**Kick-off memo: A4 handwriting plotter with automatic sheet feeder**

An equipment rental firm wants a machine that writes on A4 sheets with a real pen and changes its own paper. Its customers hire one for a week or two to fill in forms, sign letters and write invitations. Units travel often, are set up by untrained office staff, and run for hours unattended. Worn paper-handling parts must be easy to get at.

We expect to build 300 a year. Aim for a works cost of €320 a unit and no more than €4,000 of tooling in all.

What it must do:

- Take 80 g/m² A4 paper (210 x 297 mm), at least 40 sheets at a load.
- Exchange a written sheet for a blank one within 6 s.
- Write anywhere except a 10 mm margin, and place text within 1.5 mm of its field on a printed form.
- Hold ordinary gel pens up to 10 mm thick at the barrel and 11 mm at the grip, weighing up to 30 g. Pen pressure must be adjustable from 1 to 2 N.
- Move the pen at 200 mm/s.
- Run from the firm's standard 24 V, 60 W adapter, and run stored jobs without a computer.

Limits:

- With paper loaded: 650 mm long, 500 mm deep and 350 mm high. Loose cables, and written sheets lying on the desk, may extend beyond the length and depth.
- 7.5 kg at most, so that one person can carry it.
- Indoor office use, with paper dust and daylight on the machine.
- The complete feeding unit must come off without tools, so that the rental depot can swap it.

Written sheets should pile up at one end without anybody attending. How the machine is laid out, what it is made of and who makes the parts are all open.

**Design reasoning**

**What the brief means in loads**

The pen presses with 1 to 2 N, so inertia sets the drive forces. Reaching 200 mm/s within 10 mm takes 0.2²/(2 x 0.01) = 2 m/s². I budget 2.2 kg for everything that moves lengthwise, so that axis needs about 4.5 N plus rolling drag. Paper handling is the harder half: one sheet at a time, from a full stack down to the last.

**Fitting paper and pen on the desk**

1. **The sheet lies still and the pen moves both ways.** Driving the sheet to and fro under a one-axis pen would save motors, but every stroke could add slip to the text's position. Here a bridge runs along two rails and a carriage runs along the bridge.

2. **Sheets travel short edge first.** Fed crosswise, the paper would widen the machine by 87 mm. It is 447 mm deep over the bridge motors, so that would give 534 mm against a limit of 500.

3. **The stack leans at 54 degrees.** Lying flat from the same place it would make the machine about 687 mm long. Upright it would stand about 370 mm high. Leaning, it ends 589 mm from the power switch at the other end and 302 mm above the desk.

4. **Written sheets drop into a well behind the exit rollers** and lie over a low sill. This needs no output tray, but about 240 mm of free desk.

**Moving the pen**

5. **Rails and beam are one 20 x 40 mm V-slot aluminium profile on edge.** It is the wheels' track, the belt's channel and the frame member, and needs only sawing and tapping. Round rods would need separate frame members. The wheels are 24 mm acetal V-wheels in rows 60 mm apart, the lower ones on eccentrics to take up play.

6. **Each rail has its own motor.** With one driven side, 0.1 mm of play over the 52 mm lower wheelbase becomes 0.1 x 350/52 = 0.7 mm at the other rail. Two home switches square the bridge.

7. **All six motors are the same 42 mm stepper, run at up to 0.13 N m.** On a 20-tooth belt pulley of 6.37 mm pitch radius that gives 20 N. Lengthwise there are two. At their full 1 A a phase they would give 40 N against 4.5 N, and push a caught finger with up to 82 N. So the board feeds the bridge motors 0.5 A: 20 N to run, and at most 41 N on a finger. The carriage, about 0.9 kg, needs 2 N of its 20 N. Pen speed is 300 rpm at 40 mm a turn.

8. **A rack and a 10 mm radius pinion lift the pen.** They give about 12 N against less than 2 N of weight. The pen plate hangs from the lift plate with 4 mm of float, so a spring and the slide's weight set the pressure, not the motor's force. I estimate 0.6 N + 0.7 N = 1.3 N at first touch, and an adjusting range of 0.8 to 2.5 N.

**Holding and moving one sheet**

9. **Two roller pairs 285 mm apart hold a 297 mm sheet at both ends.** A clamp frame would need another drive. Silicone tyres of 30 mm run above the sheet, and ball bearings on leaf springs press up with about 3 N each. One motor turns both shafts 1:1. Its 0.12 N m after losses gives 8 N at the tread, more than both nips together can grip: 4 x 3 N x 0.6 = 7.2 N.

10. **Fences stand 212 mm apart.** That leaves a sheet 1 mm of play each way, which uses most of the 1.5 mm allowed. A closer fit would risk jams with damp paper.

11. **A D-shaped tyre picks one sheet a turn.** Its 32 mm round covers 289 degrees, 81 mm of tread. The flat then lets the sheet go to the rollers. Cork on a sprung lever holds back the second sheet. Two cams push the stack away between picks, so the feeder motor can be switched off.

12. **The pick shaft is geared down (34/20)² = 2.89.** Pushing the stack back takes at most 5.3 N x 21 mm = 0.11 N m, and dragging a sheet about 0.06 N m. Together these could exceed a direct motor's 0.13 N m; geared, the motor gives 0.33 N m after losses.

**What 300 a year allows**

13. **No injection moulds.** The feeder's two cheeks would use up the tooling budget. They are sintered PA12, with bosses, ribs and pivot seats in one piece. Only the two rubber tyres need moulds, and those are simple.

14. **Flat work is laser-cut.** End plates, bed and bridge plates are 304 stainless in 1 to 2 mm, which stands knocks without paint. The tray and stack plate are 2 mm 5052 aluminium, to save mass.

**Making**

- Rails, beam, clamp brackets: sawn profile or angle, drilled or tapped.
- Plates, bed, carriage, tray: laser-cut, most of them folded; bends keep a radius of one thickness.
- Roller and lay shafts, hubs, idle collar: turned.
- Pinions and gears: turned and hobbed.
- Pen holder: milled, because its vee leans 20 degrees.
- Cheeks, bank, pick shaft, paper guides, separator lever, spring cap, sensor holder: sintered, with the cheeks' bush seats reamed.
- Fences, cams, writing pad, cork: laser-cut from sheet.
- Tyres: pressed silicone and EPDM.
- Rack: laser-cut from acetal sheet, then toothed.
- Pinch leaves: laser-cut and bent from spring steel. Coil springs: wound from stainless wire.
- Board: etched and fitted with its parts.
- Bought: motors, belts, pulleys, bearings, V-wheels, miniature rail, switches, sensors, fasteners.

**Cables**

The carriage's leads arch in two sleeves to the far bridge plate. An 8 mm trunk then runs slack on the desk and under the far rail to the board below the bed. The near motor's wires follow the beam's lower slot. Paper sensing compares readings with the lamp on and off, to cancel daylight.

**Assembly and service**

1. Fit nuts, standoffs, pinch leaves, board, pad and guides to the bed. Add both end plates.
2. Thread the roller shafts through hubs and side frames, screw them down, and fit motor, idler and belts.
3. Build the carriage round its wheels with the lift and pen slide, then run it onto the beam.
4. Bolt on the bridge plates, slide the rails between the wheels, and clamp the belts.
5. Lower this gantry between the end plates, screw it up, square it and set the eccentrics.
6. Build the feeder between its cheeks, slide it in and tighten two thumb screws.

To swap the feeder, loosen both thumb screws, pull the plugs of its motor and its sensor, draw the motor's lead out of the opening in the feeder's base and slide the feeder out.

**Check against the brief**

- Length and depth: met, 589 x 447 mm at rest and about 602 mm long when the stack tilts during a pick.
- Height: 302 mm at the paper, met. The cable loop stands at about 305 mm with the carriage near the middle; how far it rises at the far end of the travel is to be tested.
- Mass: met by estimate, 6.1 to 6.7 kg with paper. That leaves 0.8 kg of the 7.5 kg for the shields still to come.
- Stack: met, 50 sheets in 5 mm.
- Sheet change: met by calculation, about 5 s: 291 mm out at 149 mm/s, a 1 s pick, then about 1.9 s in.
- Margin: 8 mm at the long edges, met. The pen covers 238 mm of length at a time, so the rollers must shift the sheet to reach both ends, and close to the short edges only one roller pair holds it. Writing there is to be tested.
- Text within 1.5 mm: to be tested. Fence play alone takes 1 mm.
- Pens: met; the seat passes 12 mm, and a 30 g pen takes 0.3 N of the lift's 12 N.
- Pen pressure: to be tested.
- 200 mm/s: met on force, 20 N available lengthwise and 20 N across. With the bridge motors at half current, it is to be tested.
- 24 V, 60 W: to be measured with all axes running. The feeder motor draws current only during a pick.
- Stored jobs: not shown. They are to run from a card on the board, with start and pause keys. The model has the keys, but its board is a bare plate; card holder and control software have to be worked out.
- Feeder off without tools: met, but one plug is under the bed, so the machine must be tipped until the sensor's lead gets a coupling at the feed end.
- Worn parts easy to get at: met for the feeder, which is swapped whole, but missed for the pick tyre inside it, which needs the drive and near cheek off, and for the roller tyres. New roller tyres go on only after pulleys and a side frame have come off. Before release the side frames must get open bearing seats, so that each shaft lifts out whole, clear of the belts and the frames' top strips, yet stays down in use against the 2 x 3 N = 6 N of its sprung ball bearings. The strips' shape over the shafts, a catch for the bearings and a quicker way to free the pick shaft have to be worked out.
- Written sheets piling up unattended: to be tested.
- Frequent travel: not shown. Bridge and carriage need a transport lock.
- Untrained users, hours of running and paper dust: to be tested with office staff and full stacks, watching motor heat and dust on tyres and sensors.
- Cost and tooling: not costed; quotes for 300 a year must be set against €320 and €4,000 before release. Sawn profile, laser-cut plates, sintered feeder parts and one motor type serve them.

Weak spots that stay open: the motors run without encoders, so a knocked bridge loses its place until it homes again; the board must home it before every sheet. The last sheet is moved an estimated 71 mm to a nip 62 mm away, a thin reserve once the tyre wears; its wear limit has to be worked out. The trunk cable lies loose behind the machine, where it can be caught, and needs a guide.

The gravest one: the gantry is open to fingers. Before release, shields must close off the places where wheels run onto the profiles and belts onto pulleys, yet let the pen reach the 10 mm margins. Their shape has to be worked out: at the exit end the lower wheels run right up to the end plate, and the pen needs that travel. Half current halves the bridge's push, but 41 N can still pinch, and the carriage, which needs only 2 N, pushes as hard with its one motor at full current. Both must come down further if tests at 200 mm/s allow. The model doesn't have all of this yet: it still lacks the open bearing seats, the shields and the other changes named here.

design.py (build123d, millimetres) builds the pieces and their assembly, and ends with product, the parts list, where each made piece names the folder of its shop programs. Its other words: bodies: what moves as one, the first standing still; joins: how the copies of a body hold; joints: a tree, each at 0 in the pose drawn; stops: copies that meet at the end of a range; couples: gears, screws, belts and cables; followers: pushed along until they touch; springs: their two ends; cables: drawn only; order: each copy with the way it comes from, and how far; show: about six seconds of the product at work; yearly: how many are made in a year; spec: the ratings, loads, sizes and flows of such a product; drives: what moves each axis; tools: tool points with their payload; tolerances: datums, sizes and fits that matter, by piece. Part 1 of 4:

FILE: design.py
"""A4 handwriting plotter with an automatic sheet feeder."""
import math

from build123d import *


# ---------------------------------------------------------------- sizes
# x runs from the exit end to the feeder, y from the frame's middle, z up from the desk.
THIN, SHEET, PLATE = 1, 1.5, 2  # sheet metal, bent at a radius of one thickness
M2, M3, M4, M5 = 2, 3, 4, 5
M3_FREE, M5_FREE, TAPPING_PILOT = 3.4, 5.5, 2.3
M3_CLINCH, M4_CLINCH = 4.2, 5.4  # holes for self-clinching nuts and standoffs, of the hardened kind for stainless sheet

# Frame: 20 x 40 V-slot profile
RAIL_L, RAIL_W, RAIL_H, RAIL_Y, RAIL_Z = 370, 20, 40, 175, 50
CORE_D, CORE_PITCH, CORE_TAP = 4.2, 20, 14
SLOT_MOUTH, SLOT_NECK, SLOT_ROOM, SLOT_FLOOR, SLOT_LIP, SLOT_DEEP = 9, 6.2, 11, 6.1, 1.8, 6
RAIL_TOP, FRAME_Y = RAIL_Z + RAIL_H / 2, RAIL_Y + RAIL_W / 2
POST_Y, LEDGE_Z, LEDGE_W, WEB_TOP = 162.5, 41, 23, 35
EXIT_WEB_Z, FEED_WEB_Z, EXIT_LEDGE_L, FEED_LEDGE = 10, 20, 30, (70, 160.5)
WELL_Y, SILL_Z = 109, (1, 15)  # written sheets drop into a well behind the exit nip and lie over this sill
CLAMP_X, CLAMP_Y, CLAMP_Z, CLAMP_SCREW_L = 8, 154.5, 71, 35  # thumb screws that clamp the feeder
ANGLE_LEG, ANGLE_T, BRACKET_W = 20, 5, 14  # their brackets, sawn from angle
CLAMP_REACH, UPPER_SLOT_Z = RAIL_Y - RAIL_W / 2 - CLAMP_Y, RAIL_Z + CORE_PITCH / 2

# NEMA 17 stepper, GT2 pulley and belt
MOTOR_S, MOTOR_L, MOTOR_HOLES, MOTOR_PILOT, MOTOR_PLUG = 42.3, 34, 31, 22, (27.5, -29)
SHAFT_D, SHAFT_L, SHAFT_FLAT_L, FLAT = 5, 24, 15, 0.5
PULLEY_TEETH, PULLEY_OD, PULLEY_D, PULLEY_L, PULLEY_MID, PULLEY_SCREW = 20, 12.22, 16, 16, 11.5, 3.5
BELT_PITCH, BELT_W, BELT_BACK, BELT_LAND, BELT_TIP = 2, 6, 0.38, 0.25, 0.95
PITCH_R = PULLEY_TEETH * BELT_PITCH / (2 * math.pi)
BELT_CLAMP, NUT_S, NUT_T = 6, 8, 2.7  # DIN 562 square nuts in the slots
BELT_TAIL, TAIL_RISE, TAIL_R = 18, 20, 5  # each open belt leaves through a notch, and is pulled to 20 N by this tail while it is clamped

# V-wheels on 625 bearings
WHEEL_D, WHEEL_W, WHEEL_CROWN, WHEEL_BORE = 24, 11, 5, 16
WHEEL_ROW, ECCENTRIC, ECCENTRIC_D = 30, 0.75, 7
SPACER_L, SPACER_D, SPACER_BORE, WASHER_T = 7, 8, 5.2, 1
STANDOUT = WHEEL_W / 2 + SPACER_L  # from a profile's middle to the plate beside it

# Bridge; x from its motors' axis
BRIDGE_X, BRIDGE_Y, X_MOTOR_Z = 56, RAIL_Y + STANDOUT, 106
BRIDGE_LEFT, BRIDGE_RIGHT, BRIDGE_FOOT, UPPER_WHEEL, LOWER_WHEEL = -37, 35, 12, 20, 26
BEAM_X, BEAM_Z, BEAM_L = 62, 155, 2 * BRIDGE_Y
BEAM_TOP = BEAM_Z + RAIL_H / 2
LEAD_HOLE, LEAD_HOLE_D = (20, 156), 7
BRIDGE_CLIPS, X_SWITCH = [(-18, 142), (-30, 95)], (-29.9, 60)
X_RANGE = [LOWER_WHEEL + WHEEL_D / 2 - BRIDGE_X, RAIL_L - LOWER_WHEEL - WHEEL_D / 2 - BRIDGE_X]

# Bed; y from the middle of the paper
PAPER_Y, PAPER_W, PAPER_L, PAPER_T = -15, 210, 297, 0.1
BED_X, BED_NEAR, BED_FAR, BED_SKIRT = (1, 358), -122, 143, (26, 344)
LIP_Y, LIP_H = 85, 10  # the bed ends at the exit nip in a stiffening lip
BED_Z, PAD_T, PAD_X = LEDGE_Z + THIN, 0.5, (64, 355)
PAPER_Z = BED_Z + PAD_T
BED_MID, NIP_SPAN = 199, 285
NIPS = (BED_MID - NIP_SPAN / 2, BED_MID + NIP_SPAN / 2)
FENCE_Y, FENCE_T, GUIDE_Y, GUIDE_L, GUIDE_SCREW_Y, GUIDE_PITCH = 106, 2, (100.5, 116), 250, 110.5, 54
STRIP_Y, STRIP_Z, LEG, FOOT_SCREWS, FOOT_SCREW_Y, KEY_HOLE = (103.5, 121), 68, (-15.5, 16.5), (-7.5, 10.5), 115.5, 6.2
LEG_Y, FENCE_FLARE = PAPER_W / 2 + 4, 14  # a sheet that comes askew passes between the legs, and the fences' flares centre it
ROLLER_D, ROLLER_W, ROLLER_Y, HUB_D, ROD_D, ROD_L = 30, 10, 97, 17, 8, 280
ROLLER_Z = PAPER_Z + PAPER_T + ROLLER_D / 2
PAD_WINDOW, PAD_RUN_OUT = ROLLER_W + 2, 12
ROD_BEARING_D, ROD_BEARING_W, ROD_FLANGE_T = 12, 3.5, 0.8  # MF128 flanged bearing
ROD_HOUSING_D = ROD_BEARING_D - 0.01  # N7
ROD_FIT_D, TYRE_STRETCH = ROD_D - 0.02, 1  # f7
HUB_SCREW, ROLLER_BELT_Y, LINK_BELT_Y, ROD_FLAT_L = 8, 126.5, 128.5, 8
HUB_BORE, HUB_BACK, HUB_NOSE = 8.05, -HUB_SCREW - 3, LEG_Y - ROD_FLANGE_T - ROLLER_Y - 0.1
ROD_FLATS = (ROLLER_Y - HUB_SCREW, ROLLER_BELT_Y + PULLEY_MID - PULLEY_SCREW)
ROLLER_MOTOR_X, ROLLER_MOTOR_Z, TENSION_X, TENSION_Z = NIPS[0] + 130, 61, 12, 26
PINCH_D, LEAF_T, LEAF_W, LEAF_R, LEAF_KNEE, LEAF_RISE, LEAF_POST_X, LEAF_POST_Y, LEAF_POST = 10, 0.5, 10, 2, 58, 2.5, 7, 52, 14
PINCH_Z, LEAF_EAR, LEAF_PRELOAD = PAPER_Z - PINCH_D / 2, ROLLER_Y - 2.5, 6  # the preload, in degrees, gives 3 N a roller
IDLER_X, IDLER_LIFT, IDLER_SCREW = NIPS[0] + 20, 2.5, 6  # the lift gives the link belt about 7 N
IDLER_Z = ROLLER_Z - PITCH_R - BELT_BACK - PINCH_D / 2 + IDLER_LIFT
BED_SCREW_X = 14

# Carriage and pen slide; x from the beam's middle, y from the carriage's
CARRIAGE_Y, CARRIAGE_W, CARRIAGE_TOP, CARRIAGE_HEM, CARRIAGE_FOOT = 32, 72, 210.5, 116, 86
CARRIAGE_UPPER, CARRIAGE_LOWER, Y_MOTOR_Z = 26, 29, 190  # the upper wheels wrap the belt 112 degrees, over six teeth, round the pulley
Z_MOTOR_Y, Z_MOTOR_Z = 2, 107
Y_RANGE = [PAPER_Y - 100 - CARRIAGE_Y, PAPER_Y + 100 - CARRIAGE_Y]
FRONT = STANDOUT + SHEET
GUIDE_RAIL_Z, GUIDE_RAIL_L, GUIDE_RAIL_PITCH, BLOCK_H, BLOCK_HOLES = 135.5, 95, 20, 10, (15, 10)  # MGN9 rail and blocks
SLIDE_X = FRONT + BLOCK_H
LIFT_BLOCK_Z, LIFT_W, LIFT_Z, BUFFER_Z = 167, 38, (152.5, 213), 208
PEN_BLOCK_Z, PEN_PLATE_W, PEN_SEAT_Z, HANGER_X, FLOAT = 126, 38, 140.5, 8, 4
Z_RANGE = [-22, 1]
RACK_X, RACK_Y, RACK_T, RACK_Z, RACK_TOP, RACK_SCREWS, RACK_DOWELS = 6, 11, 8, (101, 134), 191, (166, 179), (159, 186)
RACK_MID, DOWEL = RACK_Y + RACK_T / 2, (3, 8)  # ISO 2338 dowels
DOWEL_SEAT = DOWEL[0] - 0.02  # a press fit, reamed through lift plate and rack once they are screwed together
HOLDER_Z, HOLDER_T, HOLDER_L, HOLDER_W, HOLDER_FOOT, HOLDER_SCREW, HOLDER_BORE = 113, 10, 36, 16, 5, 13.5, 12
HOLDER_NECK, HOLDER_TOP, VEE_R = 12, 11, 3.2  # the ring rises so far that the thumb screw presses the pen into the middle of its vee
PEN_D, PEN_L, PEN_LEAN, PEN_X, PEN_LIFT = 10, 130, 20, 29, 20
PEN_Z = PAPER_Z + PAPER_T + PEN_LIFT
LEAN = math.radians(PEN_LEAN)
PEN_HELD_X = PEN_X + (HOLDER_Z - PEN_Z) * math.tan(LEAN)
HOLDER_PEN_X = PEN_HELD_X - SLIDE_X - SHEET
HOLDER_BORE_OFF = (HOLDER_BORE - PEN_D) / math.sqrt(2)

# Sleeved cables and their nylon P-clips
TRUNK_D, LOOP_D, SMALL_LOOP_D = 8, 6, 4  # the trunk holds 22 wires of 1.2
CLIP_W, CLIP_T, CLIP_LEGS, CLIP_REACH = 10, 1.2, 2.6, 8
CARRIAGE_CLIP, FRAME_CLIP = (17, 163.5), (156, 17.5)

# Home switches: subminiature microswitch
SWITCH_T, SWITCH_HOLES, SWITCH_PIN, SWITCH_FREE, SWITCH_PUSH = 6.4, 9.5, -2.5, 8.9, 0.8
SWITCH_SET, STOP_T = 1.2, 3  # each switch can be set so far either way; the plates under the Y stops
Y_STOP = CARRIAGE_LOWER + 16  # from the carriage's middle to the screw whose head stops its wheel
Y_SWITCH = (SWITCH_PIN - STANDOUT - SHEET / 2, CARRIAGE_W / 2 + SWITCH_FREE - SWITCH_PUSH - Y_STOP)
Z_SWITCH = (RACK_MID - SWITCH_PIN, RACK_TOP + Z_RANGE[1] + SWITCH_FREE - SWITCH_PUSH)

# Feeder: cheeks in x and z from the pick shaft; tray pieces with x up the slope and z out of the stack
PICK_X, PICK_Z, SLOPE = 387, 78, 54
BASE_X, BASE_Y, BASE_LOBE, BASE_LEG = (358.5, 487), 161.5, (385, -188), 50
BASE_TOP = LEDGE_Z + SHEET - PICK_Z
NEAR_WALL, FAR_WALL, WALL, RIB, RIB_H = -125.5, 114.5, 3, 1.6, 5
ROOT_R, EAR_RIB_PITCH, EAR_SLOTS = 0.7, 3.6, [(78, 90), (70, 79)]
BANK_END, SPIGOT_D, SPIGOT_L = (3, -45), 6, 1.2  # spigots round the bank's end screws locate the cheeks
CHEEK_FEET, FOOT_OUT, PILOT_L, NOSE_SLOT = (0, 60), 4, 9.5, (-3, FAR_WALL + 5.5)
STACK_T, HOPPER_FACE, HOPPER_T, HOPPER_Y, HOPPER_L, HOPPER_TONGUE = 5, -28, PLATE, 108.5, 126, 165
GUIDE_PEGS = [(64, -13), (77, -13)]  # screws of the paper guides
PIVOT, PIVOT_D, PIVOT_L, STACK_SWING = (119.5, -21.5), 4, 12, 3.3  # the top of 50 sheets meets the tyre at this angle
TRAY_FACE, TRAY_L, TRAY_FLANGE, TRAY_EDGE = -39, 121, (28, 104), -51.5
BANK, BANK_T, BANK_HALF, BANK_LUG, RAMP_TILT, RAMP_R = -4.2, 1.6, 104, 8, 32, 16.4
TRAY_BACK, STACK_FOOT = TRAY_FACE - PLATE, BANK + 0.2
TRAY_SCREWS, BANK_SCREWS = [(40, -46.5), (88, -46.5)], [(BANK_END[0], y) for y in (-100, -40, 30, 100)]
SPRING_AT, SPRING_SEAT, SPRING_D, SPRING_WIRE = (16, -65), -47, 12, 0.8  # the spring stands behind the tyre, so the plate doesn't twist
SPRING_POST, CAP_SCREW = (6, 8.7, 6), 12  # an M6 self-clinching standoff centres it
SUPPORT_X, SUPPORT_HALF, SUPPORT_BAR = (131, 248), (124, 95), 8
SUPPORT_SCREWS, SUPPORT_SCREW_Y, SUPPORT_LEG = (51, 115), 106, (72, 88)  # its legs are screwed down beside the cheeks
PICK_D, PICK_HALF, PICK_END_D, PICK_FLAT, JOURNAL_D = 14, 106.8, 10, 1.5, 6
PICK_BAYS, PICK_FIN_Y = [-62, -51, -26, -15, *range(14, 100, 11)], 35
BUSH_OVER = 2 - 0.03  # seat of a plain bush over its bore: reamed, a press fit, and each flange is shut in by its shaft
BUSH_BOSS = 1  # under the far bush's flange; it leaves the pick shaft 0.9 of end play
COLLARS = [(3, 30), (-31, 26)]  # y, diameter
TYRE_Y, TYRE_W, TYRE_D, TYRE_T, TYRE_RING, TYRE_FLAT, TYRE_FLAT_WAY = -74, 15, 32, 2.5, 1.2, 13, -55
CAM_R, CAM_T = 21, 5
IDLE_D, IDLE_W, IDLE_BORE, IDLE_SLEEVE = TYRE_D - 1, 4, PICK_D + 0.3, PICK_D + 3.5
IDLE_Y = TYRE_Y - TYRE_W / 2 - TYRE_RING - 0.2
IDLE_L = PICK_HALF + IDLE_Y - 0.2
# Separator: x up the ramp and z toward the pick shaft, y from the tyre's middle
SEPARATOR_X, SEPARATOR_Y, CORK_T, SEPARATOR_SWING = (-6, 5), (-13.5, 8), 2, 1.7
LEVER_PIVOT, LEVER_PIN, LEVER_T, LEVER_SEAT = (-18, -20.5), (3, 30), 3, -IDLE_D / 2 - CORK_T
LEVER_SPRING_AT, LEVER_SPRING_SEAT = (-2, sum(SEPARATOR_Y) / 2), -30
MODULE, PINION_TEETH, GEAR_TEETH, GEAR_W, GEAR_L, GEAR_HUB, GEAR_SCREW, BACKLASH = 1, 20, 34, 5, 11, 12, 8, 0.15
GEAR_DISH, LAY_D, LAY_FLAT_L, RACK_PITCH = 0.6, 4.96, 4, math.pi * MODULE
RACK_GAPS = [Z_MOTOR_Z + k * RACK_PITCH for k in range(-2, 10)]
GEAR_CENTRES = MODULE * (PINION_TEETH + GEAR_TEETH) / 2
LAY_WAY, FEED_MOTOR_WAY = -36, 10  # from shaft to shaft, in degrees
LAY = Vector(GEAR_CENTRES, 0).rotate(Axis.Z, LAY_WAY)
FEED_MOTOR = LAY + Vector(GEAR_CENTRES, 0).rotate(Axis.Z, FEED_MOTOR_WAY)
GEAR_NOSE = 1.5  # on the pick gear; it keeps the near cam off the lay pinion's teeth
RIM_NOTCH = 20  # in the near cheek's rim, where the lay gear's teeth pass
INNER_GEARS, OUTER_GEARS, LAY_BOSS, FEED_MOTOR_Y = -PICK_HALF - CAM_T - GEAR_NOSE, -133.2, 6.5, -142.5
LAY_L = INNER_GEARS - OUTER_GEARS + GEAR_L
LAY_PIN, LAY_PIN_AT = (2, 10), LAY_L - GEAR_L + GEAR_SCREW  # ISO 8742 pin: its grooves grip the steel shaft, its plain ends lie in the acetal hub
MOTOR_POSTS = [(19, 13), (73, -24)]
WINDOW_Y, WINDOW_W, SENSOR_SCREW, SENSOR_Z = 35, 34, 12, 28
INDEX_R, INDEX_SEAT = 14.5, FAR_WALL + 1.2  # a TCRT5000 sensor under the pick shaft sees the far cam's edge pass

# Board under the bed, and controls on both sides of the paper's way out
BOARD_X, BOARD_L, BOARD_W, BOARD_T, BOARD_POST = 100, 130, 110, 1.6, 20
BOARD_HOLES = [(x, y) for x in (8, BOARD_L - 5) for y in (5 - BOARD_W / 2, BOARD_W / 2 - 5)]
USB_Y, CARD_Y = 0, 28
BOARD_PLUGS = {"supply": (23, -BOARD_W / 2), "near X": (44, -BOARD_W / 2), "far X": (66, -BOARD_W / 2), "Y": (88, -BOARD_W / 2), "Z": (110, -BOARD_W / 2),
               "home": (BOARD_L, -12), "rollers": (BOARD_L, 8), "feeder": (BOARD_L, 32), "keys": (30, BOARD_W / 2), "near home": (50, BOARD_W / 2), "sensor": (70, BOARD_W / 2), "index": (90, BOARD_W / 2)}
PANEL_Z, ROCKER_Y, SOCKET_Y, KEYS_Y, USB_PORT, USB_EAR = 25, 110, 136, (-136, -153.5), (108, 9.5), 9


# ---------------------------------------------------------------- features
def slab(x0, x1, y0, y1, z0, z1, mode=Mode.ADD):
    with Locations(((x0 + x1) / 2, (y0 + y1) / 2, (z0 + z1) / 2)):
        Box(abs(x1 - x0), abs(y1 - y0), abs(z1 - z0), mode=mode)


def side(y):
    """Sketch plane in x and z."""
    return Plane.XZ.offset(-y)


def end(x):
    """Sketch plane in y and z."""
    return Plane.YZ.offset(x)


def level(z):
    return Plane.XY.offset(z)


def outline(corners):
    """A face through corners (u, v) or (u, v, radius)."""
    points = [c[:2] for c in corners]
    turning = sum(a[0] * b[1] - a[1] * b[0] for a, b in zip(points, points[1:] + points[:1]))
    with BuildSketch() as shape:
        Polygon(*(points if turning > 0 else points[::-1]), align=None)
        for u, v, radius in (c for c in corners if len(c) == 3):
            fillet(shape.vertices().sort_by_distance((u, v, 0))[0], radius)
    return shape.sketch


def oblong(u0, u1, v0, v1, *radius):
    return outline([(u, v, *radius) for u, v in ((u0, v0), (u1, v0), (u1, v1), (u0, v1))])


def both_sides(half, axis=0):
    """Corners and their mirror image."""
    return half + [tuple(-v if k == axis else v for k, v in enumerate(c)) for c in half[::-1]]


def discs(spots, d):
    with BuildSketch() as shape:
        with Locations(*spots):
            Circle(d / 2)
    return shape.sketch


def slots(spots, length, width, turn=0):
    with BuildSketch() as shape:
        with Locations(*spots):
            SlotOverall(length, width, rotation=turn)
    return shape.sketch


def hexagon(flats):
    with BuildSketch() as shape:
        RegularPolygon(flats / 2, 6, major_radius=False)
    return shape.sketch


def flatted(d, to_flat, way):
    """A disc with one flat, which faces that way."""
    with BuildSketch() as shape:
        Circle(d / 2)
        with PolarLocations(to_flat + d / 2, 1, way):
            Rectangle(d, d, mode=Mode.SUBTRACT)
    return shape.sketch


def prism(sketch, plane, start, stop, mode=Mode.ADD):
    """Extrudes a sketch from plane(start) to plane(stop)."""
    way = plane(stop).origin - plane(start).origin
    extrude(plane(start) * sketch, amount=way.length, dir=way.normalized(), mode=mode)


def cut(sketch, plane, start, stop):
    prism(sketch, plane, start, stop, Mode.SUBTRACT)


def roots(part, floor, out):
    """The edges where ribs, rims and bosses stand on a floor, on the side out of its plane."""
    height = lambda shape: out * floor.to_local_coords(shape.center()).Z
    standing = {e for f in part.faces() if height(f) > 0.1 for e in f.edges()}
    return [e for f in part.faces().filter_by(floor) if abs(height(f)) < 0.01 for e in f.edges() if e in standing]


def turned(profile):
    """Revolves corners (radius, z) about z."""
    revolve(Plane.XZ * outline(profile), Axis.Z)


def folded(face_line, t, radius=None):
    """Section of a bent sheet: one face runs along the line, the metal lies to its left."""
    radius = radius or t
    points = [Vector(p) for p in face_line]
    ways = [(b - a).normalized() for a, b in zip(points, points[1:])]
    right, left = [], []
    for p, before, after in zip(points, ways[:1] + ways, ways + ways[-1:]):
        q = p + Vector(-before.Y - after.Y, before.X + after.X) * (t / (1 + before.dot(after)))
        turn = before.cross(after).Z
        radii = ((), ()) if abs(turn) < 1e-6 else ((radius + t,), (radius,)) if turn > 0 else ((radius,), (radius + t,))
        right.append((p.X, p.Y, *radii[0]))
        left.append((q.X, q.Y, *radii[1]))
    return outline(right + left[::-1])


def four(u, v, pitch_u, pitch_v):
    return [(u + a * pitch_u / 2, v + b * pitch_v / 2) for a in (-1, 1) for b in (-1, 1)]


def motor_holes(u=0, v=0):
    return four(u, v, MOTOR_HOLES, MOTOR_HOLES)


def motor_seat(u, v, plane, start, stop):
    """NEMA 17 face: the pilot and four M3 screws."""
    cut(discs([(u, v)], MOTOR_PILOT + 0.3), plane, start, stop)
    cut(discs(motor_holes(u, v), M3_FREE), plane, start, stop)


def belt_notch(u, top):
    """The way for a belt's tail out of a profile's top slot"""
    return oblong(u - BELT_W / 2 - 0.5, u + BELT_W / 2 + 0.5, top - SLOT_DEEP + 0.5, top + 2, 0.5)


def sloped(u, v):
    """A point of the tray, as the cheeks see it."""
    p = Vector(u, v).rotate(Axis.Z, SLOPE)
    return p.X, p.Y


O = [(0, 0)]
SIDES = (-1, 1)
GUIDE_SCREWS = [(BED_MID + k * GUIDE_PITCH, s * GUIDE_SCREW_Y) for s in SIDES for k in range(-2, 3)]
FRAME_FEET = [(nip + way * u, s * FOOT_SCREW_Y) for nip, way in zip(NIPS, SIDES) for u in FOOT_SCREWS for s in SIDES]
BED_NUTS = GUIDE_SCREWS + FRAME_FEET[:-2]
LEDGE_SCREWS = [(BED_SCREW_X, s * FOOT_SCREW_Y) for s in SIDES] + FRAME_FEET[-2:]
LEAF_POSTS = four(BED_MID, 0, NIP_SPAN - 2 * LEAF_POST_X, 2 * LEAF_POST_Y)
TENSION_SCREWS = [(ROLLER_MOTOR_X + s * TENSION_X, TENSION_Z) for s in SIDES]  # a key reaches these and the idler's under the rails
IDLER_SCREWS = [(IDLER_X + s * IDLER_SCREW, TENSION_Z) for s in SIDES]
RAIL_CORES = four(0, RAIL_Z, 2 * RAIL_Y, CORE_PITCH)
BEAM_CORES = [(BEAM_X - BRIDGE_X, BEAM_Z + s * CORE_PITCH / 2) for s in SIDES]
GUIDE_RAIL_HOLES = [(0, k * GUIDE_RAIL_PITCH) for k in range(-2, 3)]
GUIDE_RAIL_SCREWS = [(y, GUIDE_RAIL_Z + z) for y, z in GUIDE_RAIL_HOLES[:-1]]  # the pulley stands behind the top hole
HOLDER_SCREWS = [(s * HOLDER_SCREW, HOLDER_Z) for s in SIDES]
FEEDER_FEET = [(PICK_X + u, PAPER_Y + y) for u in CHEEK_FEET for y in (NEAR_WALL - FOOT_OUT, FAR_WALL + FOOT_OUT)]
SUPPORT_HOLES = [(u, s * SUPPORT_SCREW_Y) for u in SUPPORT_SCREWS for s in SIDES]
CAP_HOLES = [(SPRING_AT[0], SPRING_AT[1] + s * CAP_SCREW) for s in SIDES]
CHEEKS = ((NEAR_WALL, -1), (FAR_WALL, 1))  # inner face, and the way out
USB_EARS = [(s * USB_EAR, 0) for s in SIDES]


# ---------------------------------------------------------------- frame
def profile_section():
    mouth, neck, room, floor = SLOT_MOUTH / 2, SLOT_NECK / 2, SLOT_ROOM / 2, SLOT_FLOOR / 2
    slot = outline(both_sides([(mouth, 0), (neck, neck - mouth), (neck, -SLOT_LIP), (room, -SLOT_LIP), (room, room - floor - SLOT_DEEP), (floor, -SLOT_DEEP)]))
    void = outline(both_sides([(2.8, 6.1), (6.2, 2.7), (8.2, 2.7), (8.2, -2.7), (6.2, -2.7), (2.8, -6.1)]))
    with BuildSketch() as section:
        RectangleRounded(RAIL_W, RAIL_H, 1)
        with PolarLocations(RAIL_H / 2, 2, 90):
            add(slot, rotation=-90, mode=Mode.SUBTRACT)
        with GridLocations(0, CORE_PITCH, 1, 2):
            Circle(CORE_D / 2, mode=Mode.SUBTRACT)
            with PolarLocations(RAIL_W / 2, 2):
                add(slot, rotation=-90, mode=Mode.SUBTRACT)
        add(void, mode=Mode.SUBTRACT)
    return section.sketch


def profile(length):
    with BuildPart() as bar:
        prism(profile_section(), end, -length / 2, length / 2)
        for s in SIDES:
            cut(discs([(0, -CORE_PITCH / 2), (0, CORE_PITCH / 2)], M5), end, s * length / 2, s * (length / 2 - CORE_TAP))
    return bar.part


def make_rail():
    return profile(RAIL_L)


def make_beam():
    return profile(BEAM_L)


def end_plate(web_z, ledges):
    """Web with two feet, two posts for the rails and two ledges for the bed; the frame lies at +x."""
    half = [(POST_Y - 12, web_z, 4), (POST_Y, 0, 2), (FRAME_Y, 0, 2), (FRAME_Y, RAIL_TOP, 1), (POST_Y, RAIL_TOP, 2), (POST_Y, WEB_TOP, 0.9)]
    with BuildPart() as plate:
        prism(outline(both_sides(half)), end, -PLATE, 0)
        for ledge in ledges:
            prism(folded([(LEDGE_W, LEDGE_Z), (-PLATE, LEDGE_Z), (-PLATE, WEB_TOP)], PLATE), side, *ledge)
        cut(discs(RAIL_CORES, M5_FREE), end, -PLATE, 0)
    return plate.part


def make_exit_plate():
    with BuildPart() as plate:
        add(end_plate(EXIT_WEB_Z, [(PAPER_Y + s * WELL_Y, PAPER_Y + s * (WELL_Y + EXIT_LEDGE_L)) for s in SIDES]))
        prism(outline(both_sides([(POST_Y - 28, SILL_Z[0], 4), (POST_Y - 18, EXIT_WEB_Z)])), end, -PLATE, 0)  # sill
        cut(oblong(PAPER_Y - WELL_Y, PAPER_Y + WELL_Y, SILL_Z[1], RAIL_TOP, 4), end, -PLATE, 0)  # the way out for the sheets
        prism(oblong(FRAME_Y - 4, FRAME_Y + 11, 57, 68, 2), end, -PLATE, 0)  # works the X home switch
        cut(discs([(x, PAPER_Y + y) for x, y in LEDGE_SCREWS[:2]], M3_CLINCH), level, LEDGE_Z - PLATE, LEDGE_Z)
        cut(discs([FRAME_CLIP], M4_CLINCH), end, -PLATE, 0)
        cut(oblong(ROCKER_Y - 9.7, ROCKER_Y + 9.7, PANEL_Z - 6.5, PANEL_Z + 6.5), end, -PLATE, 0)  # 21 x 15 rocker switch
        cut(discs([(y, PANEL_Z) for y in (SOCKET_Y, *KEYS_Y)], 12.2), end, -PLATE, 0)  # M12 socket and keys
        cut(Pos(*USB_PORT) * oblong(-5.5, 5.5, -4, 4, 2), end, -PLATE, 0)  # micro USB plug
        cut(Pos(*USB_PORT) * discs(USB_EARS, M3_FREE), end, -PLATE, 0)
    return plate.part


def make_feed_plate():
    with BuildPart() as plate:
        add(end_plate(FEED_WEB_Z, [(s * FEED_LEDGE[0], s * FEED_LEDGE[1]) for s in SIDES]))
        for s in SIDES:
            cut(belt_notch(s * RAIL_Y, RAIL_TOP), end, -PLATE, 0)
        cut(discs([(RAIL_L - x, -PAPER_Y - y) for x, y in LEDGE_SCREWS[2:]], M3_CLINCH), level, LEDGE_Z - PLATE, LEDGE_Z)
        cut(discs([(s * SENSOR_SCREW - WINDOW_Y, SENSOR_Z) for s in SIDES], M3_FREE), end, -PLATE, 0)
    return plate.part


def bracket_section():
    top = CLAMP_Z - UPPER_SLOT_Z
    return outline([(0, top), (ANGLE_LEG, top), (ANGLE_LEG, top - ANGLE_T), (ANGLE_T, top - ANGLE_T), (ANGLE_T, top - ANGLE_LEG), (0, top - ANGLE_LEG)])


def make_clamp_bracket():
    with BuildPart() as bracket:  # on a rail's inner face, it carries a thumb screw
        prism(bracket_section(), end, -BRACKET_W / 2, BRACKET_W / 2)
        cut(discs(O, M5_FREE), side, 0, ANGLE_T)
        cut(discs([(0, CLAMP_REACH)], M4), level, 0, ANGLE_LEG)
    return bracket.part


# ---------------------------------------------------------------- bed and paper transport
def make_bed():
    brink = NIPS[0] + PINCH_D / 2 + 0.5
    with BuildPart() as bed:
        prism(folded([(BED_FAR, TENSION_Z - 6), (BED_FAR, BED_Z), (BED_NEAR, BED_Z), (BED_NEAR, TENSION_Z - 6)], THIN), end, *BED_SKIRT)
        prism(oblong(*BED_X, BED_NEAR + 2 * THIN, BED_FAR - 2 * THIN, 2), level, LEDGE_Z, BED_Z)
        cut(oblong(-2, brink, -WELL_Y, WELL_Y, 2), level, LEDGE_Z, BED_Z)  # the exit pinch rollers stand out into the well and roll a sheet's tail off
        prism(folded([(brink, BED_Z), (NIPS[0], BED_Z), (NIPS[0], BED_Z - LIP_H)], THIN), side, -LIP_Y, LIP_Y)
        cut(discs(BED_NUTS + LEAF_POSTS + [(BOARD_X + x, y) for x, y in BOARD_HOLES], M3_CLINCH), level, LEDGE_Z, BED_Z)
        cut(discs(TENSION_SCREWS, M3_CLINCH), side, BED_FAR - THIN, BED_FAR)
        cut(discs(IDLER_SCREWS, M3_CLINCH), side, BED_NEAR, BED_NEAR + THIN)
        cut(discs(LEDGE_SCREWS, M3_FREE), level, LEDGE_Z, BED_Z)
        for y in (-ROLLER_Y, ROLLER_Y):  # the feed end's pinch rollers rise through these
            cut(oblong(NIPS[1] - 5.5, NIPS[1] + 5.5, y - 3, y + 3, 1), level, LEDGE_Z, BED_Z)
    return bed.part


def make_pad():
    half = PAD_WINDOW / 2
    window = outline([(-half - PAD_RUN_OUT, 0, 1), *both_sides([(-half, half, 1), (half, half, 1)], 1)])
    with BuildPart() as pad:  # soft underlay; it begins before the place where a sheet lands
        prism(oblong(*PAD_X, 0.3 - FENCE_Y, FENCE_Y - 0.3, 2), level, 0, PAD_T)
        for y in (-ROLLER_Y, ROLLER_Y):  # the feed tyres swell on their hubs and dip into these; the pointed end lifts a sheet's edge back onto the pad
            cut(Pos(NIPS[1], y) * window, level, 0, PAD_T)
    return pad.part


def guide_holes():
    return discs([(x - BED_MID, y) for x, y in GUIDE_SCREWS if y > 0], M3_FREE)


def make_fence():
    half = GUIDE_L / 2 - 2
    with BuildPart() as fence:  # the two stand 212 apart for an A4 sheet
        prism(outline(both_sides([(half - FENCE_FLARE, FENCE_Y), (half, LEG_Y + 0.5), (half, GUIDE_Y[1])])), level, 0, FENCE_T)
        cut(guide_holes(), level, 0, FENCE_T)
    return fence.part


def make_edge_guide():
    half = GUIDE_L / 2
    with BuildPart() as guide:  # keeps the sheet's edge down; its ends flare to catch it
        prism(folded(both_sides([(-half, 2), (8 - half, 0)]), THIN), side, *GUIDE_Y)
        cut(guide_holes(), level, 0, THIN)
    return guide.part


def make_roller_frame():
    inner, outer, relief, root = NIP_SPAN / 2 + LEG[0], NIP_SPAN / 2 + LEG[1], 2.5, LEG_Y + 5
    feet = [(x - BED_MID, y) for x, y in FRAME_FEET if y > 0]
    strip = [(inner - relief, STRIP_Y[0], 1), (inner - relief, root), (outer, root), (outer, STRIP_Y[1], 2)]
    with BuildPart() as frame:
        prism(outline(both_sides(strip)), level, STRIP_Z - SHEET, STRIP_Z)
        for s in SIDES:
            prism(folded([(root, STRIP_Z), (LEG_Y, STRIP_Z), (LEG_Y, BED_Z), (FOOT_SCREW_Y + 4.5, BED_Z)], SHEET), end, s * inner, s * outer)
        cut(discs([(s * (inner - relief / 2), root) for s in SIDES], 3.5), level, STRIP_Z - SHEET, STRIP_Z)  # ends of the bend reliefs
        cut(discs(feet, KEY_HOLE), level, STRIP_Z - SHEET, STRIP_Z)  # the feet's screws go in through these, on the driver
        cut(discs(feet, M3_FREE), level, BED_Z, BED_Z + SHEET)
        cut(discs([(s * NIP_SPAN / 2, ROLLER_Z) for s in SIDES], ROD_HOUSING_D), side, LEG_Y, LEG_Y + SHEET)
    return frame.part


def make_roller_shaft():
    r, half = ROD_FIT_D / 2, ROD_L / 2
    with BuildPart() as shaft:  # a slip fit in bearings, hubs and pulleys
        turned(both_sides([(0, half), (r - 0.5, half), (r, half - 0.5)], 1))
        for z in (s * y for s in SIDES for y in ROD_FLATS):  # flats for the set screws
            slab(-ROD_D, ROD_D, ROD_D / 2 - FLAT, ROD_D, z - ROD_FLAT_L / 2, z + ROD_FLAT_L / 2, Mode.SUBTRACT)
    return shaft.part


def make_roller_hub():
    bore, rim, back, front = HUB_BORE / 2, HUB_D / 2, HUB_BACK, ROLLER_W / 2
    with BuildPart() as hub:  # its nose locates the shaft against the bearing's inner ring
        turned([(bore, back + 0.3), (bore + 0.3, back), (rim - 1, back), (rim, back + 1), (rim, front), (rim - 0.5, front + 0.5), (bore + 0.8, front + 0.5), (bore + 0.8, HUB_NOSE), (bore, HUB_NOSE)])
        cut(discs([(0, -HUB_SCREW)], M3), side, 0, rim)
    return hub.part


def make_roller_tyre():
    r, w = ROLLER_D / 2, ROLLER_W / 2
    with BuildPart() as tyre:
        turned(both_sides([((HUB_D - TYRE_STRETCH) / 2, w), (r - 4, w), (r - 3.5, w - 0.6), (r - 2.8, w - 0.6), (r - 2.3, w), (r, w, 1), (r, 0.4), (r - 0.25, 0.2)], 1))
    return tyre.part


def make_pinch_leaf():
    rise = (LEAF_EAR - LEAF_KNEE) * math.tan(math.radians(LEAF_RISE))
    axle = PINCH_Z - BED_Z + LEAF_POST + LEAF_T
    with BuildPart() as leaf:  # presses two pinch rollers up against the tyres
        prism(folded(both_sides([(-LEAF_EAR, axle + 3), (-LEAF_EAR, rise), (-LEAF_KNEE, 0)]), LEAF_T, LEAF_R), end, -LEAF_W / 2, LEAF_W / 2)
        fillet(leaf.edges().filter_by(Axis.Y).group_by(Axis.Z)[-1], 3)
        prism(oblong(0, LEAF_POST_X + 4.5, -LEAF_POST_Y - 4, LEAF_POST_Y + 4, 2), level, 0, LEAF_T)
        cut(discs([(LEAF_POST_X, s * LEAF_POST_Y) for s in SIDES], M3_FREE), level, 0, LEAF_T)
        cut(discs([(0, axle)], 3.2), side, -LEAF_EAR, LEAF_EAR)
    return leaf.part


def make_roller_motor_plate():
    drop = TENSION_Z - ROLLER_MOTOR_Z
    with BuildPart() as plate:
        prism(oblong(-21, 21, drop - 6, 21, 4), level, 0, PLATE)
        motor_seat(0, 0, level, 0, PLATE)
        cut(slots([(s * TENSION_X, drop) for s in SIDES], 7.4, M3_FREE), level, 0, PLATE)  # to tension the belt
    return plate.part


def make_idler_plate():
    drop, half = TENSION_Z - IDLER_Z, IDLER_SCREW + 4.5
    with BuildPart() as plate:  # slides up the bed's skirt to tension the link belt
        prism(outline(both_sides([(half, drop - 7.5, 2), (half, drop + 9, 2), (4.5, 4.5, 3)])), level, 0, PLATE)
        cut(discs(O, 3.2), level, 0, PLATE)
        cut(slots([(s * IDLER_SCREW, drop) for s in SIDES], 9.4, M3_FREE, 90), level, 0, PLATE)
    return plate.part


def make_sensor_holder():
    back, half = BASE_X[0] - RAIL_L, WINDOW_W / 2 - 0.4
    with BuildPart() as holder:  # fills the window; a sheet's tail drops off the ramp and passes 2 above the sensor, and the sheet is parked by it
        prism(outline([(back, SENSOR_Z - 4), (0, SENSOR_Z - 4), (0, WEB_TOP + 0.3), (PLATE, WEB_TOP + 0.3), (PLATE, LEDGE_Z + 0.5), (0, BED_Z + 0.3), (back, BED_Z + 0.3)]), side, -half, half)
        slab(back / 2 - 3, back / 2 + 3, -5.2, 5.2, BED_Z - 8.5, BED_Z + 1, Mode.SUBTRACT)  # TCRT5000 sensor
        slab(back / 2 - 2.2, back / 2 + 2.2, -4, 4, 0, BED_Z, Mode.SUBTRACT)  # way for its lead
        cut(discs([(s * SENSOR_SCREW, SENSOR_Z) for s in SIDES], TAPPING_PILOT), end, back, 0)
    return holder.part


# ---------------------------------------------------------------- bridge
def make_near_bridge_plate():
    with BuildPart() as plate:
        with BuildSketch():
            with BuildLine():
                Polyline((22, BRIDGE_FOOT), (BRIDGE_RIGHT, BRIDGE_FOOT), (BRIDGE_RIGHT, BEAM_TOP), (-4, BEAM_TOP))
                ThreePointArc((-4, BEAM_TOP), (-34, 140), (BRIDGE_LEFT, 92))
                Polyline((BRIDGE_LEFT, 92), (BRIDGE_LEFT, BRIDGE_FOOT), (-22, BRIDGE_FOOT))
                ThreePointArc((-22, BRIDGE_FOOT), (0, BRIDGE_FOOT + 4.5), (22, BRIDGE_FOOT))
            make_face()
            fillet([v for v in vertices() if v.X > BRIDGE_RIGHT - 1 or v.X < BRIDGE_LEFT + 1 and v.Y < RAIL_Z], 1.5)
        extrude(amount=PLATE)
        motor_seat(0, X_MOTOR_Z, level, 0, PLATE)
        cut(discs([(s * UPPER_WHEEL, RAIL_Z + WHEEL_ROW) for s in SIDES], M5 + 0.2), level, 0, PLATE)
        cut(discs([(s * (LOWER_WHEEL - ECCENTRIC), RAIL_Z - WHEEL_ROW) for s in SIDES], ECCENTRIC_D + 0.2), level, 0, PLATE)
        cut(discs(BEAM_CORES, M5_FREE), level, 0, PLATE)
        cut(discs([LEAD_HOLE], LEAD_HOLE_D), level, 0, PLATE)
    return plate.part


def make_far_bridge_plate():
    with BuildPart() as plate:
        add(make_near_bridge_plate())
        cut(slots([(X_SWITCH[0], X_SWITCH[1] + s * SWITCH_HOLES / 2) for s in SIDES], 2.2 + 2 * SWITCH_SET, 2.2), level, 0, PLATE)
        cut(discs(BRIDGE_CLIPS, M4_CLINCH), level, 0, PLATE)
        cut(belt_notch(BEAM_X - BRIDGE_X, BEAM_TOP), level, 0, PLATE)
    return plate.part


def make_switch_bracket():
    with BuildPart() as bracket:  # its fork slides under an M5 screw to set the switch
        prism(oblong(Y_SWITCH[0] - 9, RAIL_W / 2, -4.5, 8, 1.5), level, -STOP_T, 0)
        cut(slots([(0, SWITCH_SET - M5)], M5_FREE + 2 * M5, M5_FREE, 90), level, -STOP_T, 0)
        cut(discs([(Y_SWITCH[0] + s * SWITCH_HOLES / 2, Y_SWITCH[1]) for s in SIDES], M2), level, -STOP_T, 0)
    return bracket.part


def make_stop_plate():
    with BuildPart() as plate:  # bridges the beam's slot under the near stop screw
        prism(oblong(-RAIL_W / 2, RAIL_W / 2, -5.8, 5.8, 1.5), level, -STOP_T, 0)
        cut(discs(O, M5_FREE), level, -STOP_T, 0)
    return plate.part


# ---------------------------------------------------------------- carriage and pen slide
def carriage_axle_holes():
    cut(discs([(s * CARRIAGE_UPPER, BEAM_Z + WHEEL_ROW) for s in SIDES], M5 + 0.2), end, -FRONT, FRONT)
    cut(discs([(s * (CARRIAGE_LOWER - ECCENTRIC), BEAM_Z - WHEEL_ROW) for s in SIDES], ECCENTRIC_D + 0.2), end, -FRONT, FRONT)


def make_carriage():
    half = CARRIAGE_W / 2
    with BuildPart() as plate:  # its top is folded over the wheels and the pulley
        prism(folded([(FRONT, CARRIAGE_HEM), (FRONT, CARRIAGE_TOP), (-FRONT, CARRIAGE_TOP)], SHEET), side, -half, half)
        fillet(plate.edges().filter_by(Axis.X).group_by(Axis.Z)[0], 4)
        prism(oblong(-9, 9, CARRIAGE_FOOT, BEAM_Z, 3), end, STANDOUT, FRONT)  # tongue for the rail
        carriage_axle_holes()
        cut(discs(GUIDE_RAIL_SCREWS, M3_CLINCH), end, 0, FRONT)
        cut(slots([(Z_SWITCH[0] + s * SWITCH_HOLES / 2, Z_SWITCH[1]) for s in SIDES], 2.2 + 2 * SWITCH_SET, 2.2, 90), end, 0, FRONT)
    return plate.part


def make_carriage_back():
    half = CARRIAGE_W / 2
    with BuildPart() as plate:
        prism(outline(both_sides([(half, CARRIAGE_HEM, 4), (half, CARRIAGE_TOP - SHEET - 0.3, 1)])), end, -FRONT, -STANDOUT)
        prism(oblong(Z_MOTOR_Y - 21, Z_MOTOR_Y + 21, CARRIAGE_FOOT, BEAM_Z, 4), end, -FRONT, -STANDOUT)  # apron for the lift motor
        motor_seat(0, Y_MOTOR_Z, end, -FRONT, 0)
        motor_seat(Z_MOTOR_Y, Z_MOTOR_Z, end, -FRONT, 0)
        carriage_axle_holes()
        cut(discs([CARRIAGE_CLIP], M4_CLINCH), end, -FRONT, 0)
    return plate.part


def make_lift_plate():
    low, top, half = *LIFT_Z, LIFT_W / 2
    with BuildPart() as plate:  # the rack is dowelled to it; the four screws on the block are tightened with the rack in mesh
        prism(outline(both_sides([(8, low + 4.5, 0.9), (8, low), (half, low, 2), (half, top - 6, 3), (half - 6, top, 3)])), end, 0, SHEET)
        prism(folded([(0, low + 4.5), (0, low), (HANGER_X + 4.5, low)], SHEET), side, -6, 6)  # the pen plate hangs from this
        cut(discs([(HANGER_X, 0)], M3_FREE), level, low, low + SHEET)
        cut(discs(four(0, LIFT_BLOCK_Z, *BLOCK_HOLES) + [(0, BUFFER_Z)] + [(RACK_MID, z) for z in RACK_SCREWS], M3_FREE), end, 0, SHEET)
        cut(discs([(RACK_MID, z) for z in RACK_DOWELS], DOWEL_SEAT), end, 0, SHEET)
        cut(slots([(0, BUFFER_Z - 18)], 20, 4, 90), end, 0, SHEET)
    return plate.part


def make_pen_plate():
    horn, half, root = LIFT_Z[0] - FLOAT, PEN_PLATE_W / 2, PEN_SEAT_Z - 4.5
    with BuildPart() as plate:
        prism(outline(both_sides([(half, HOLDER_Z - HOLDER_T / 2, 2), (half, horn, 2), (8, horn), (8, root, 0.9)])), end, 0, SHEET)  # the horns end the float
        prism(folded([(HANGER_X + 4.5, PEN_SEAT_Z), (0, PEN_SEAT_Z), (0, root)], SHEET), side, -6, 6)  # spring seat
        cut(discs([(HANGER_X, 0)], M3), level, PEN_SEAT_Z - SHEET, PEN_SEAT_Z)  # the hanger screw is locked by a nut on each side
        cut(discs(four(0, PEN_BLOCK_Z, *BLOCK_HOLES), M3_FREE), end, 0, SHEET)
        cut(discs(HOLDER_SCREWS, M3_CLINCH), end, 0, SHEET)
    return plate.part


def rack_blank():
    low, high, top = *RACK_Z, RACK_TOP
    with BuildPart() as blank:  # reaches from the lift plate round the tongue to the pinion; its top works the Z home switch
        corners = [(RACK_X, low, 1), (SLIDE_X - 2.5, low, 2), (SLIDE_X - 2.5, LIFT_Z[0]), (SLIDE_X, LIFT_Z[0] + 2), (SLIDE_X, top), (FRONT + 1, top), (FRONT + 1, low + 10, 1), (STANDOUT - 1, low + 10, 1), (STANDOUT - 1, high), (RACK_X, high)]
        prism(outline(corners), side, RACK_Y, RACK_Y + RACK_T)
    return blank.part


def make_rack():
    gap, flank = (RACK_PITCH / 2 + BACKLASH) / 2, MODULE * math.tan(math.radians(20))
    wide, narrow = gap + flank, gap - 1.25 * flank
    with BuildPart() as rack:
        add(rack_blank())
        for z in RACK_GAPS:
            cut(outline([(RACK_Y, z - wide), (RACK_Y + 2.25 * MODULE, z - narrow), (RACK_Y + 2.25 * MODULE, z + narrow), (RACK_Y, z + wide)]), end, 0, SLIDE_X)
        cut(discs([(RACK_MID, z) for z in RACK_SCREWS], M3), end, FRONT, SLIDE_X)
        cut(discs([(RACK_MID, z) for z in RACK_DOWELS], DOWEL_SEAT), end, FRONT, SLIDE_X)
    return rack.part


def holder_outline():
    foot, ring = PEN_PLATE_W / 2, HOLDER_W / 2
    return outline(both_sides([(0, foot), (HOLDER_FOOT, foot), (HOLDER_FOOT, 5, 3.5), (HOLDER_NECK, 5, 3.5), (HOLDER_NECK + 4, ring, 4), (HOLDER_L, ring, 5)], 1))


def pen_seat():
    """A square vee about the pen's axis, closed by an arc that passes pens up to 12 thick."""
    flank = HOLDER_BORE / 2 / math.sqrt(2)
    ends = [(HOLDER_BORE_OFF - flank, s * flank) for s in SIDES]
    with BuildSketch() as seat:
        with BuildLine():
            FilletPolyline(ends[1], (-PEN_D / math.sqrt(2), 0), ends[0], radius=VEE_R)
            ThreePointArc(ends[0], (HOLDER_BORE_OFF + HOLDER_BORE / 2, 0), ends[1])
        make_face()
    return seat.sketch


def make_pen_holder():
    with BuildPart() as holder:
        prism(holder_outline(), level, -HOLDER_T / 2, HOLDER_TOP)
        slab(0, HOLDER_NECK - 1, -PEN_PLATE_W, PEN_PLATE_W, HOLDER_T / 2, HOLDER_TOP, Mode.SUBTRACT)
        extrude(Location((HOLDER_PEN_X, 0, 0), (0, PEN_LEAN, 0)) * pen_seat(), amount=2 * HOLDER_T, both=True, mode=Mode.SUBTRACT)
        cut(discs(O, M3), end, HOLDER_PEN_X, HOLDER_L)
        cut(discs([(s * HOLDER_SCREW, 0) for s in SIDES], M3_FREE), end, 0, HOLDER_FOOT)
    return holder.part


def coil(d, wire, length):
    with BuildPart() as spring:
        turned([(d / 2 - wire, 0), (d / 2, 0), (d / 2, length), (d / 2 - wire, length)])
    return spring.part


PEN_SPRING = (5, 0.4, LIFT_Z[0] - PEN_SEAT_Z - 2.4)  # outside, wire, fitted length
STACK_SPRING = (SPRING_D, SPRING_WIRE, HOPPER_FACE - HOPPER_T - SPRING_SEAT)
SEPARATOR_SPRING = (6, 0.4, LEVER_SEAT - LEVER_T - LEVER_SPRING_SEAT)


def make_pen_spring():
    return coil(*PEN_SPRING)


def make_stack_spring():
    return coil(*STACK_SPRING)


def make_separator_spring():
    return coil(*SEPARATOR_SPRING)


# ---------------------------------------------------------------- feeder
def make_feeder_base():
    (left, right), (lobe_x, lobe_y), root = BASE_X, BASE_LOBE, BASE_X[1] - 5
    window = [(left, WINDOW_Y + WINDOW_W / 2), (RAIL_L + 2.5, WINDOW_Y + WINDOW_W / 2), (RAIL_L + 2.5, WINDOW_Y - WINDOW_W / 2), (left, WINDOW_Y - WINDOW_W / 2)]
    relief = [(right, PAPER_Y - BASE_LEG - 2), (root, PAPER_Y - BASE_LEG - 2, 0.9), (root, PAPER_Y + BASE_LEG + 2, 0.9), (right, PAPER_Y + BASE_LEG + 2)]
    with BuildPart() as base:
        prism(outline([(left, -BASE_Y, 1), (lobe_x, -BASE_Y, 2), (lobe_x, lobe_y, 2), (right, lobe_y, 2), *relief, (right, BASE_Y, 2), (left, BASE_Y, 1), *window]), level, LEDGE_Z, LEDGE_Z + SHEET)
        prism(folded([(right, 0), (right, LEDGE_Z + SHEET), (root, LEDGE_Z + SHEET)], SHEET), side, PAPER_Y - BASE_LEG, PAPER_Y + BASE_LEG)  # leg
        cut(discs(FEEDER_FEET, M3_FREE), level, LEDGE_Z, LEDGE_Z + SHEET)
        cut(oblong(PICK_X + 22, right - 22, PAPER_Y - 85, PAPER_Y + 95, 8), level, LEDGE_Z, LEDGE_Z + SHEET)  # way for the leads of motor and sensor
    return base.part


def rib(start, stop):
    with BuildSketch() as shape:
        with Locations((Vector(start) + Vector(stop)) / 2):
            Rectangle(math.dist(start, stop), RIB, rotation=math.degrees(math.atan2(stop[1] - start[1], stop[0] - start[0])))
    return shape.sketch


def inset(sketch, by):
    with BuildSketch() as shape:
        add(sketch)
        offset(amount=-by)
    return shape.sketch


def cheek(corners, lines, y, out):
    """A side wall with its rim, ribs and screw bosses on the outer side."""
    face, rim, edge = y + out * WALL, y + out * (WALL + RIB_H), outline(corners)
    within = inset(edge, RIB / 2)
    with BuildPart() as wall:
        prism(edge, side, y, rim)
        cut(inset(edge, RIB), side, rim, face)
        for line in lines:
            prism(rib(*line) & within, side, face, rim)
        for u in CHEEK_FEET:
            prism(oblong(u - 3.3, u + 3.3, BASE_TOP + 0.5, BASE_TOP + PILOT_L + 1.5), side, face, rim)
        prism(discs([sloped(*PIVOT)], 9), side, rim, out * (HOPPER_Y + HOPPER_T + 0.3))
    return wall.part

def cheek_holes(y, out):
    face, rim, screws = y + out * WALL, y + out * (WALL + RIB_H), [sloped(*p) for p in (BANK_END, *TRAY_SCREWS)]
    cut(discs(screws, M3_FREE), side, y, face)
    cut(discs(screws[:1], SPIGOT_D + 0.2), side, y, y + out * (SPIGOT_L + 0.1))
    cut(discs([(u, y + out * FOOT_OUT) for u in CHEEK_FEET], TAPPING_PILOT), level, BASE_TOP, BASE_TOP + PILOT_L)
    cut(discs(O, JOURNAL_D + BUSH_OVER), side, 0, rim)  # 6 x 8 flanged bush
    cut(discs([sloped(*PIVOT)], PIVOT_D - 0.08), side, 0, rim)
    cut(discs([sloped(*PIVOT)], PIVOT_D + 0.6), side, out * (HOPPER_Y + PIVOT_L), rim)  # leads the pivot pin in


def make_near_cheek():
    face, rim, plate, hood = NEAR_WALL - WALL, NEAR_WALL - WALL - RIB_H, FEED_MOTOR_Y + SHEET, INNER_GEARS - 0.6
    corners = [(-9, BASE_TOP), (78, BASE_TOP), (78, -18), (72, -6), (83, 12), (101, 34, 4), (104.5, 58), (104.5, 66), (103, 88, 3), (98, 93, 3), (79, 93, 3), (69, 74), (52, 53), (28, 53, 3), (26, 27), (21, 20), (2, 24), (-10, 24, 5)]
    lines = [((56, 10), (56, 49)), ((82, 10), (82, 49)), ((55.3, 49), (104, 49)), ((56, 30), (100, 30)), ((56, 10.5), (84, 10.5)), ((62, 49), (62, 68)), ((73, 49), (73, 71)),
             ((68, 74), (104, 52)), ((34, 22), (49, 32)), ((38, 11.5), (49, 18)), ((41, 7), (49.5, 12)), ((-10, -12), (2, -12)), ((7, -3), (7, 6)), ((6.3, 6), (13, 6))]
    with BuildPart() as near:
        add(cheek(corners, lines, NEAR_WALL, -1))
        prism(outline([(-9, 18), (-6, 23.5), (2, 23.5), (23, 19), (22.5, 17), (2, 21.5), (-5, 21.5), (-7, 17.5)]), side, NEAR_WALL, hood)  # hood over the pick gear
        prism(outline([(29, 42), (29.5, 52), (46, 52.5), (52, 47), (50.5, 45.7), (45, 50.5), (31.5, 50), (31, 42)]), side, NEAR_WALL, hood)  # shoulder beside the stack plate
        prism(rib((56, 56), (71, 74.5)), side, NEAR_WALL, hood)  # ledge above it
        prism(discs([LAY], 12), side, face, NEAR_WALL - LAY_BOSS)
        prism(discs(MOTOR_POSTS, 7.6), side, face, plate)
        fillet(roots(near.part, side(face), 1), ROOT_R)
        for k in range(1, 6):  # fine ribs across the ear
            prism(Pos(*sloped(k * EAR_RIB_PITCH, 0)) * rib((63, 77), (109, 49)) & inset(outline(corners), RIB / 2), side, face, rim + 1)
        cheek_holes(NEAR_WALL, -1)
        cut(discs([LAY], SHAFT_D + BUSH_OVER), side, NEAR_WALL, rim)  # 5 x 7 flanged bushes
        cut(oblong(LAY.X - RIM_NOTCH / 2, LAY.X + RIM_NOTCH / 2, BASE_TOP, LAY.Y), side, NEAR_WALL - LAY_BOSS, rim)
        cut(discs([FEED_MOTOR], GEAR_HUB + 3), side, NEAR_WALL, rim)
        cut(discs(MOTOR_POSTS, TAPPING_PILOT), side, plate, NEAR_WALL)
    return near.part


def index_pocket(grow):
    return oblong(-3 - grow, 3 + grow, -INDEX_R - 5.2 - grow, -INDEX_R + 5.2 + grow)


def make_far_cheek():
    face, rim = FAR_WALL + WALL, FAR_WALL + WALL + RIB_H
    corners = [(-14, BASE_TOP), (78, BASE_TOP), (78, 8), (104.5, 56, 4), (104.5, 67), (96, 79), (96, 91, 3), (91, 97, 3), (73, 97, 3), (67, 85), (49, 72, 4), (47, 51), (44, 41),
               (7, 41), (-4, 44), (-18, 44, 3), (-17, 32, 3), (-10, 27), (-9, 7), (-14, -4)]
    lines = [((20, BASE_TOP), (20, 41)), ((54, BASE_TOP), (54, 78)), ((77, 14), (77, 97)), ((-12, 14), (82, 14)), ((54, 35), (98, 35)), ((-14, -12), (78, -12))]
    with BuildPart() as far:
        add(cheek(corners, lines, FAR_WALL, 1))
        prism(index_pocket(1.7), side, face, rim)
        fillet(roots(far.part, side(face), -1), ROOT_R)
        prism(discs(O, 12), side, FAR_WALL, FAR_WALL - BUSH_BOSS)
        cheek_holes(FAR_WALL, 1)
        cut(index_pocket(0.1), side, rim, INDEX_SEAT)
        cut(index_pocket(-0.9), side, INDEX_SEAT, FAR_WALL)
        cut(slots([NOSE_SLOT], 12, 2.6), level, 40, 45)
        cut(slots(EAR_SLOTS, 8, 1.6, SLOPE - 90), side, FAR_WALL, rim)
    return far.part


RAMP = Pos(0, TYRE_Y, 0) * Rot(0, RAMP_TILT, 0)  # x up the ramp, z toward the pick shaft


def ramp(x, sunk=0):
    tilt = math.radians(RAMP_TILT)
    return x, -(RAMP_R + sunk + x * math.sin(tilt)) / math.cos(tilt)


def separator_housing():
    """Two lugs for the lever's pin and a floor for its spring"""
    (x, z), top, floor, half = LEVER_PIVOT, -RAMP_R - 0.5, LEVER_SPRING_SEAT, LEVER_PIN[1] / 2
    with BuildPart() as housing:
        prism(outline([(x - 3.5, top, 3), (x - 3.5, z - 3, 2), (-7, floor - 2), (14, floor - 2), (4.5, top)]), side, LEVER_SPRING_AT[1] - half, LEVER_SPRING_AT[1] + half)
        cut(discs([LEVER_PIVOT], LEVER_PIN[0] - 0.08), side, -2 * half, 2 * half)
    return housing.part


def separator_room():
    with BuildPart() as room:
        prism(outline([(-25, LEVER_SPRING_SEAT), (SEPARATOR_X[1] + 0.7, LEVER_SPRING_SEAT), (SEPARATOR_X[1] + 0.7, LEVER_SEAT - 1), (10, LEVER_SEAT - 1), (10, 0), (-25, 0)]), side, SEPARATOR_Y[0] - 0.3, SEPARATOR_Y[1] + 0.3)
        cut(discs([LEVER_SPRING_AT], SEPARATOR_SPRING[0] - 1.4), level, LEVER_SPRING_SEAT, LEVER_SPRING_SEAT + 2)
    return room.part


def make_tray():
    with BuildPart() as tray:  # a channel from cheek to cheek behind the stack plate; it carries the bank and the paper support
        prism(folded([(FAR_WALL, TRAY_EDGE), (FAR_WALL, TRAY_FACE), (NEAR_WALL, TRAY_FACE), (NEAR_WALL, TRAY_EDGE)], PLATE), end, *TRAY_FLANGE)
        prism(oblong(BANK + 0.3, TRAY_L, NEAR_WALL + 2 * PLATE, FAR_WALL - 2 * PLATE, 2), level, TRAY_BACK, TRAY_FACE)
        for u, y in ((83, -64), (83, 0), (83, 64), (28, 0), (28, 64)):
            cut(oblong(u - 14, u + 14, y - 26, y + 26, 5), level, TRAY_BACK, TRAY_FACE)
        cut(discs([SPRING_AT], SPRING_D + 1.2), level, TRAY_BACK, TRAY_FACE)
        cut(discs(CAP_HOLES, M3), level, TRAY_BACK, TRAY_FACE)
        cut(discs(SUPPORT_HOLES + BANK_SCREWS, M3_FREE), level, TRAY_BACK, TRAY_FACE)
        cut(discs(TRAY_SCREWS, M3_CLINCH), side, NEAR_WALL, FAR_WALL)
    return tray.part
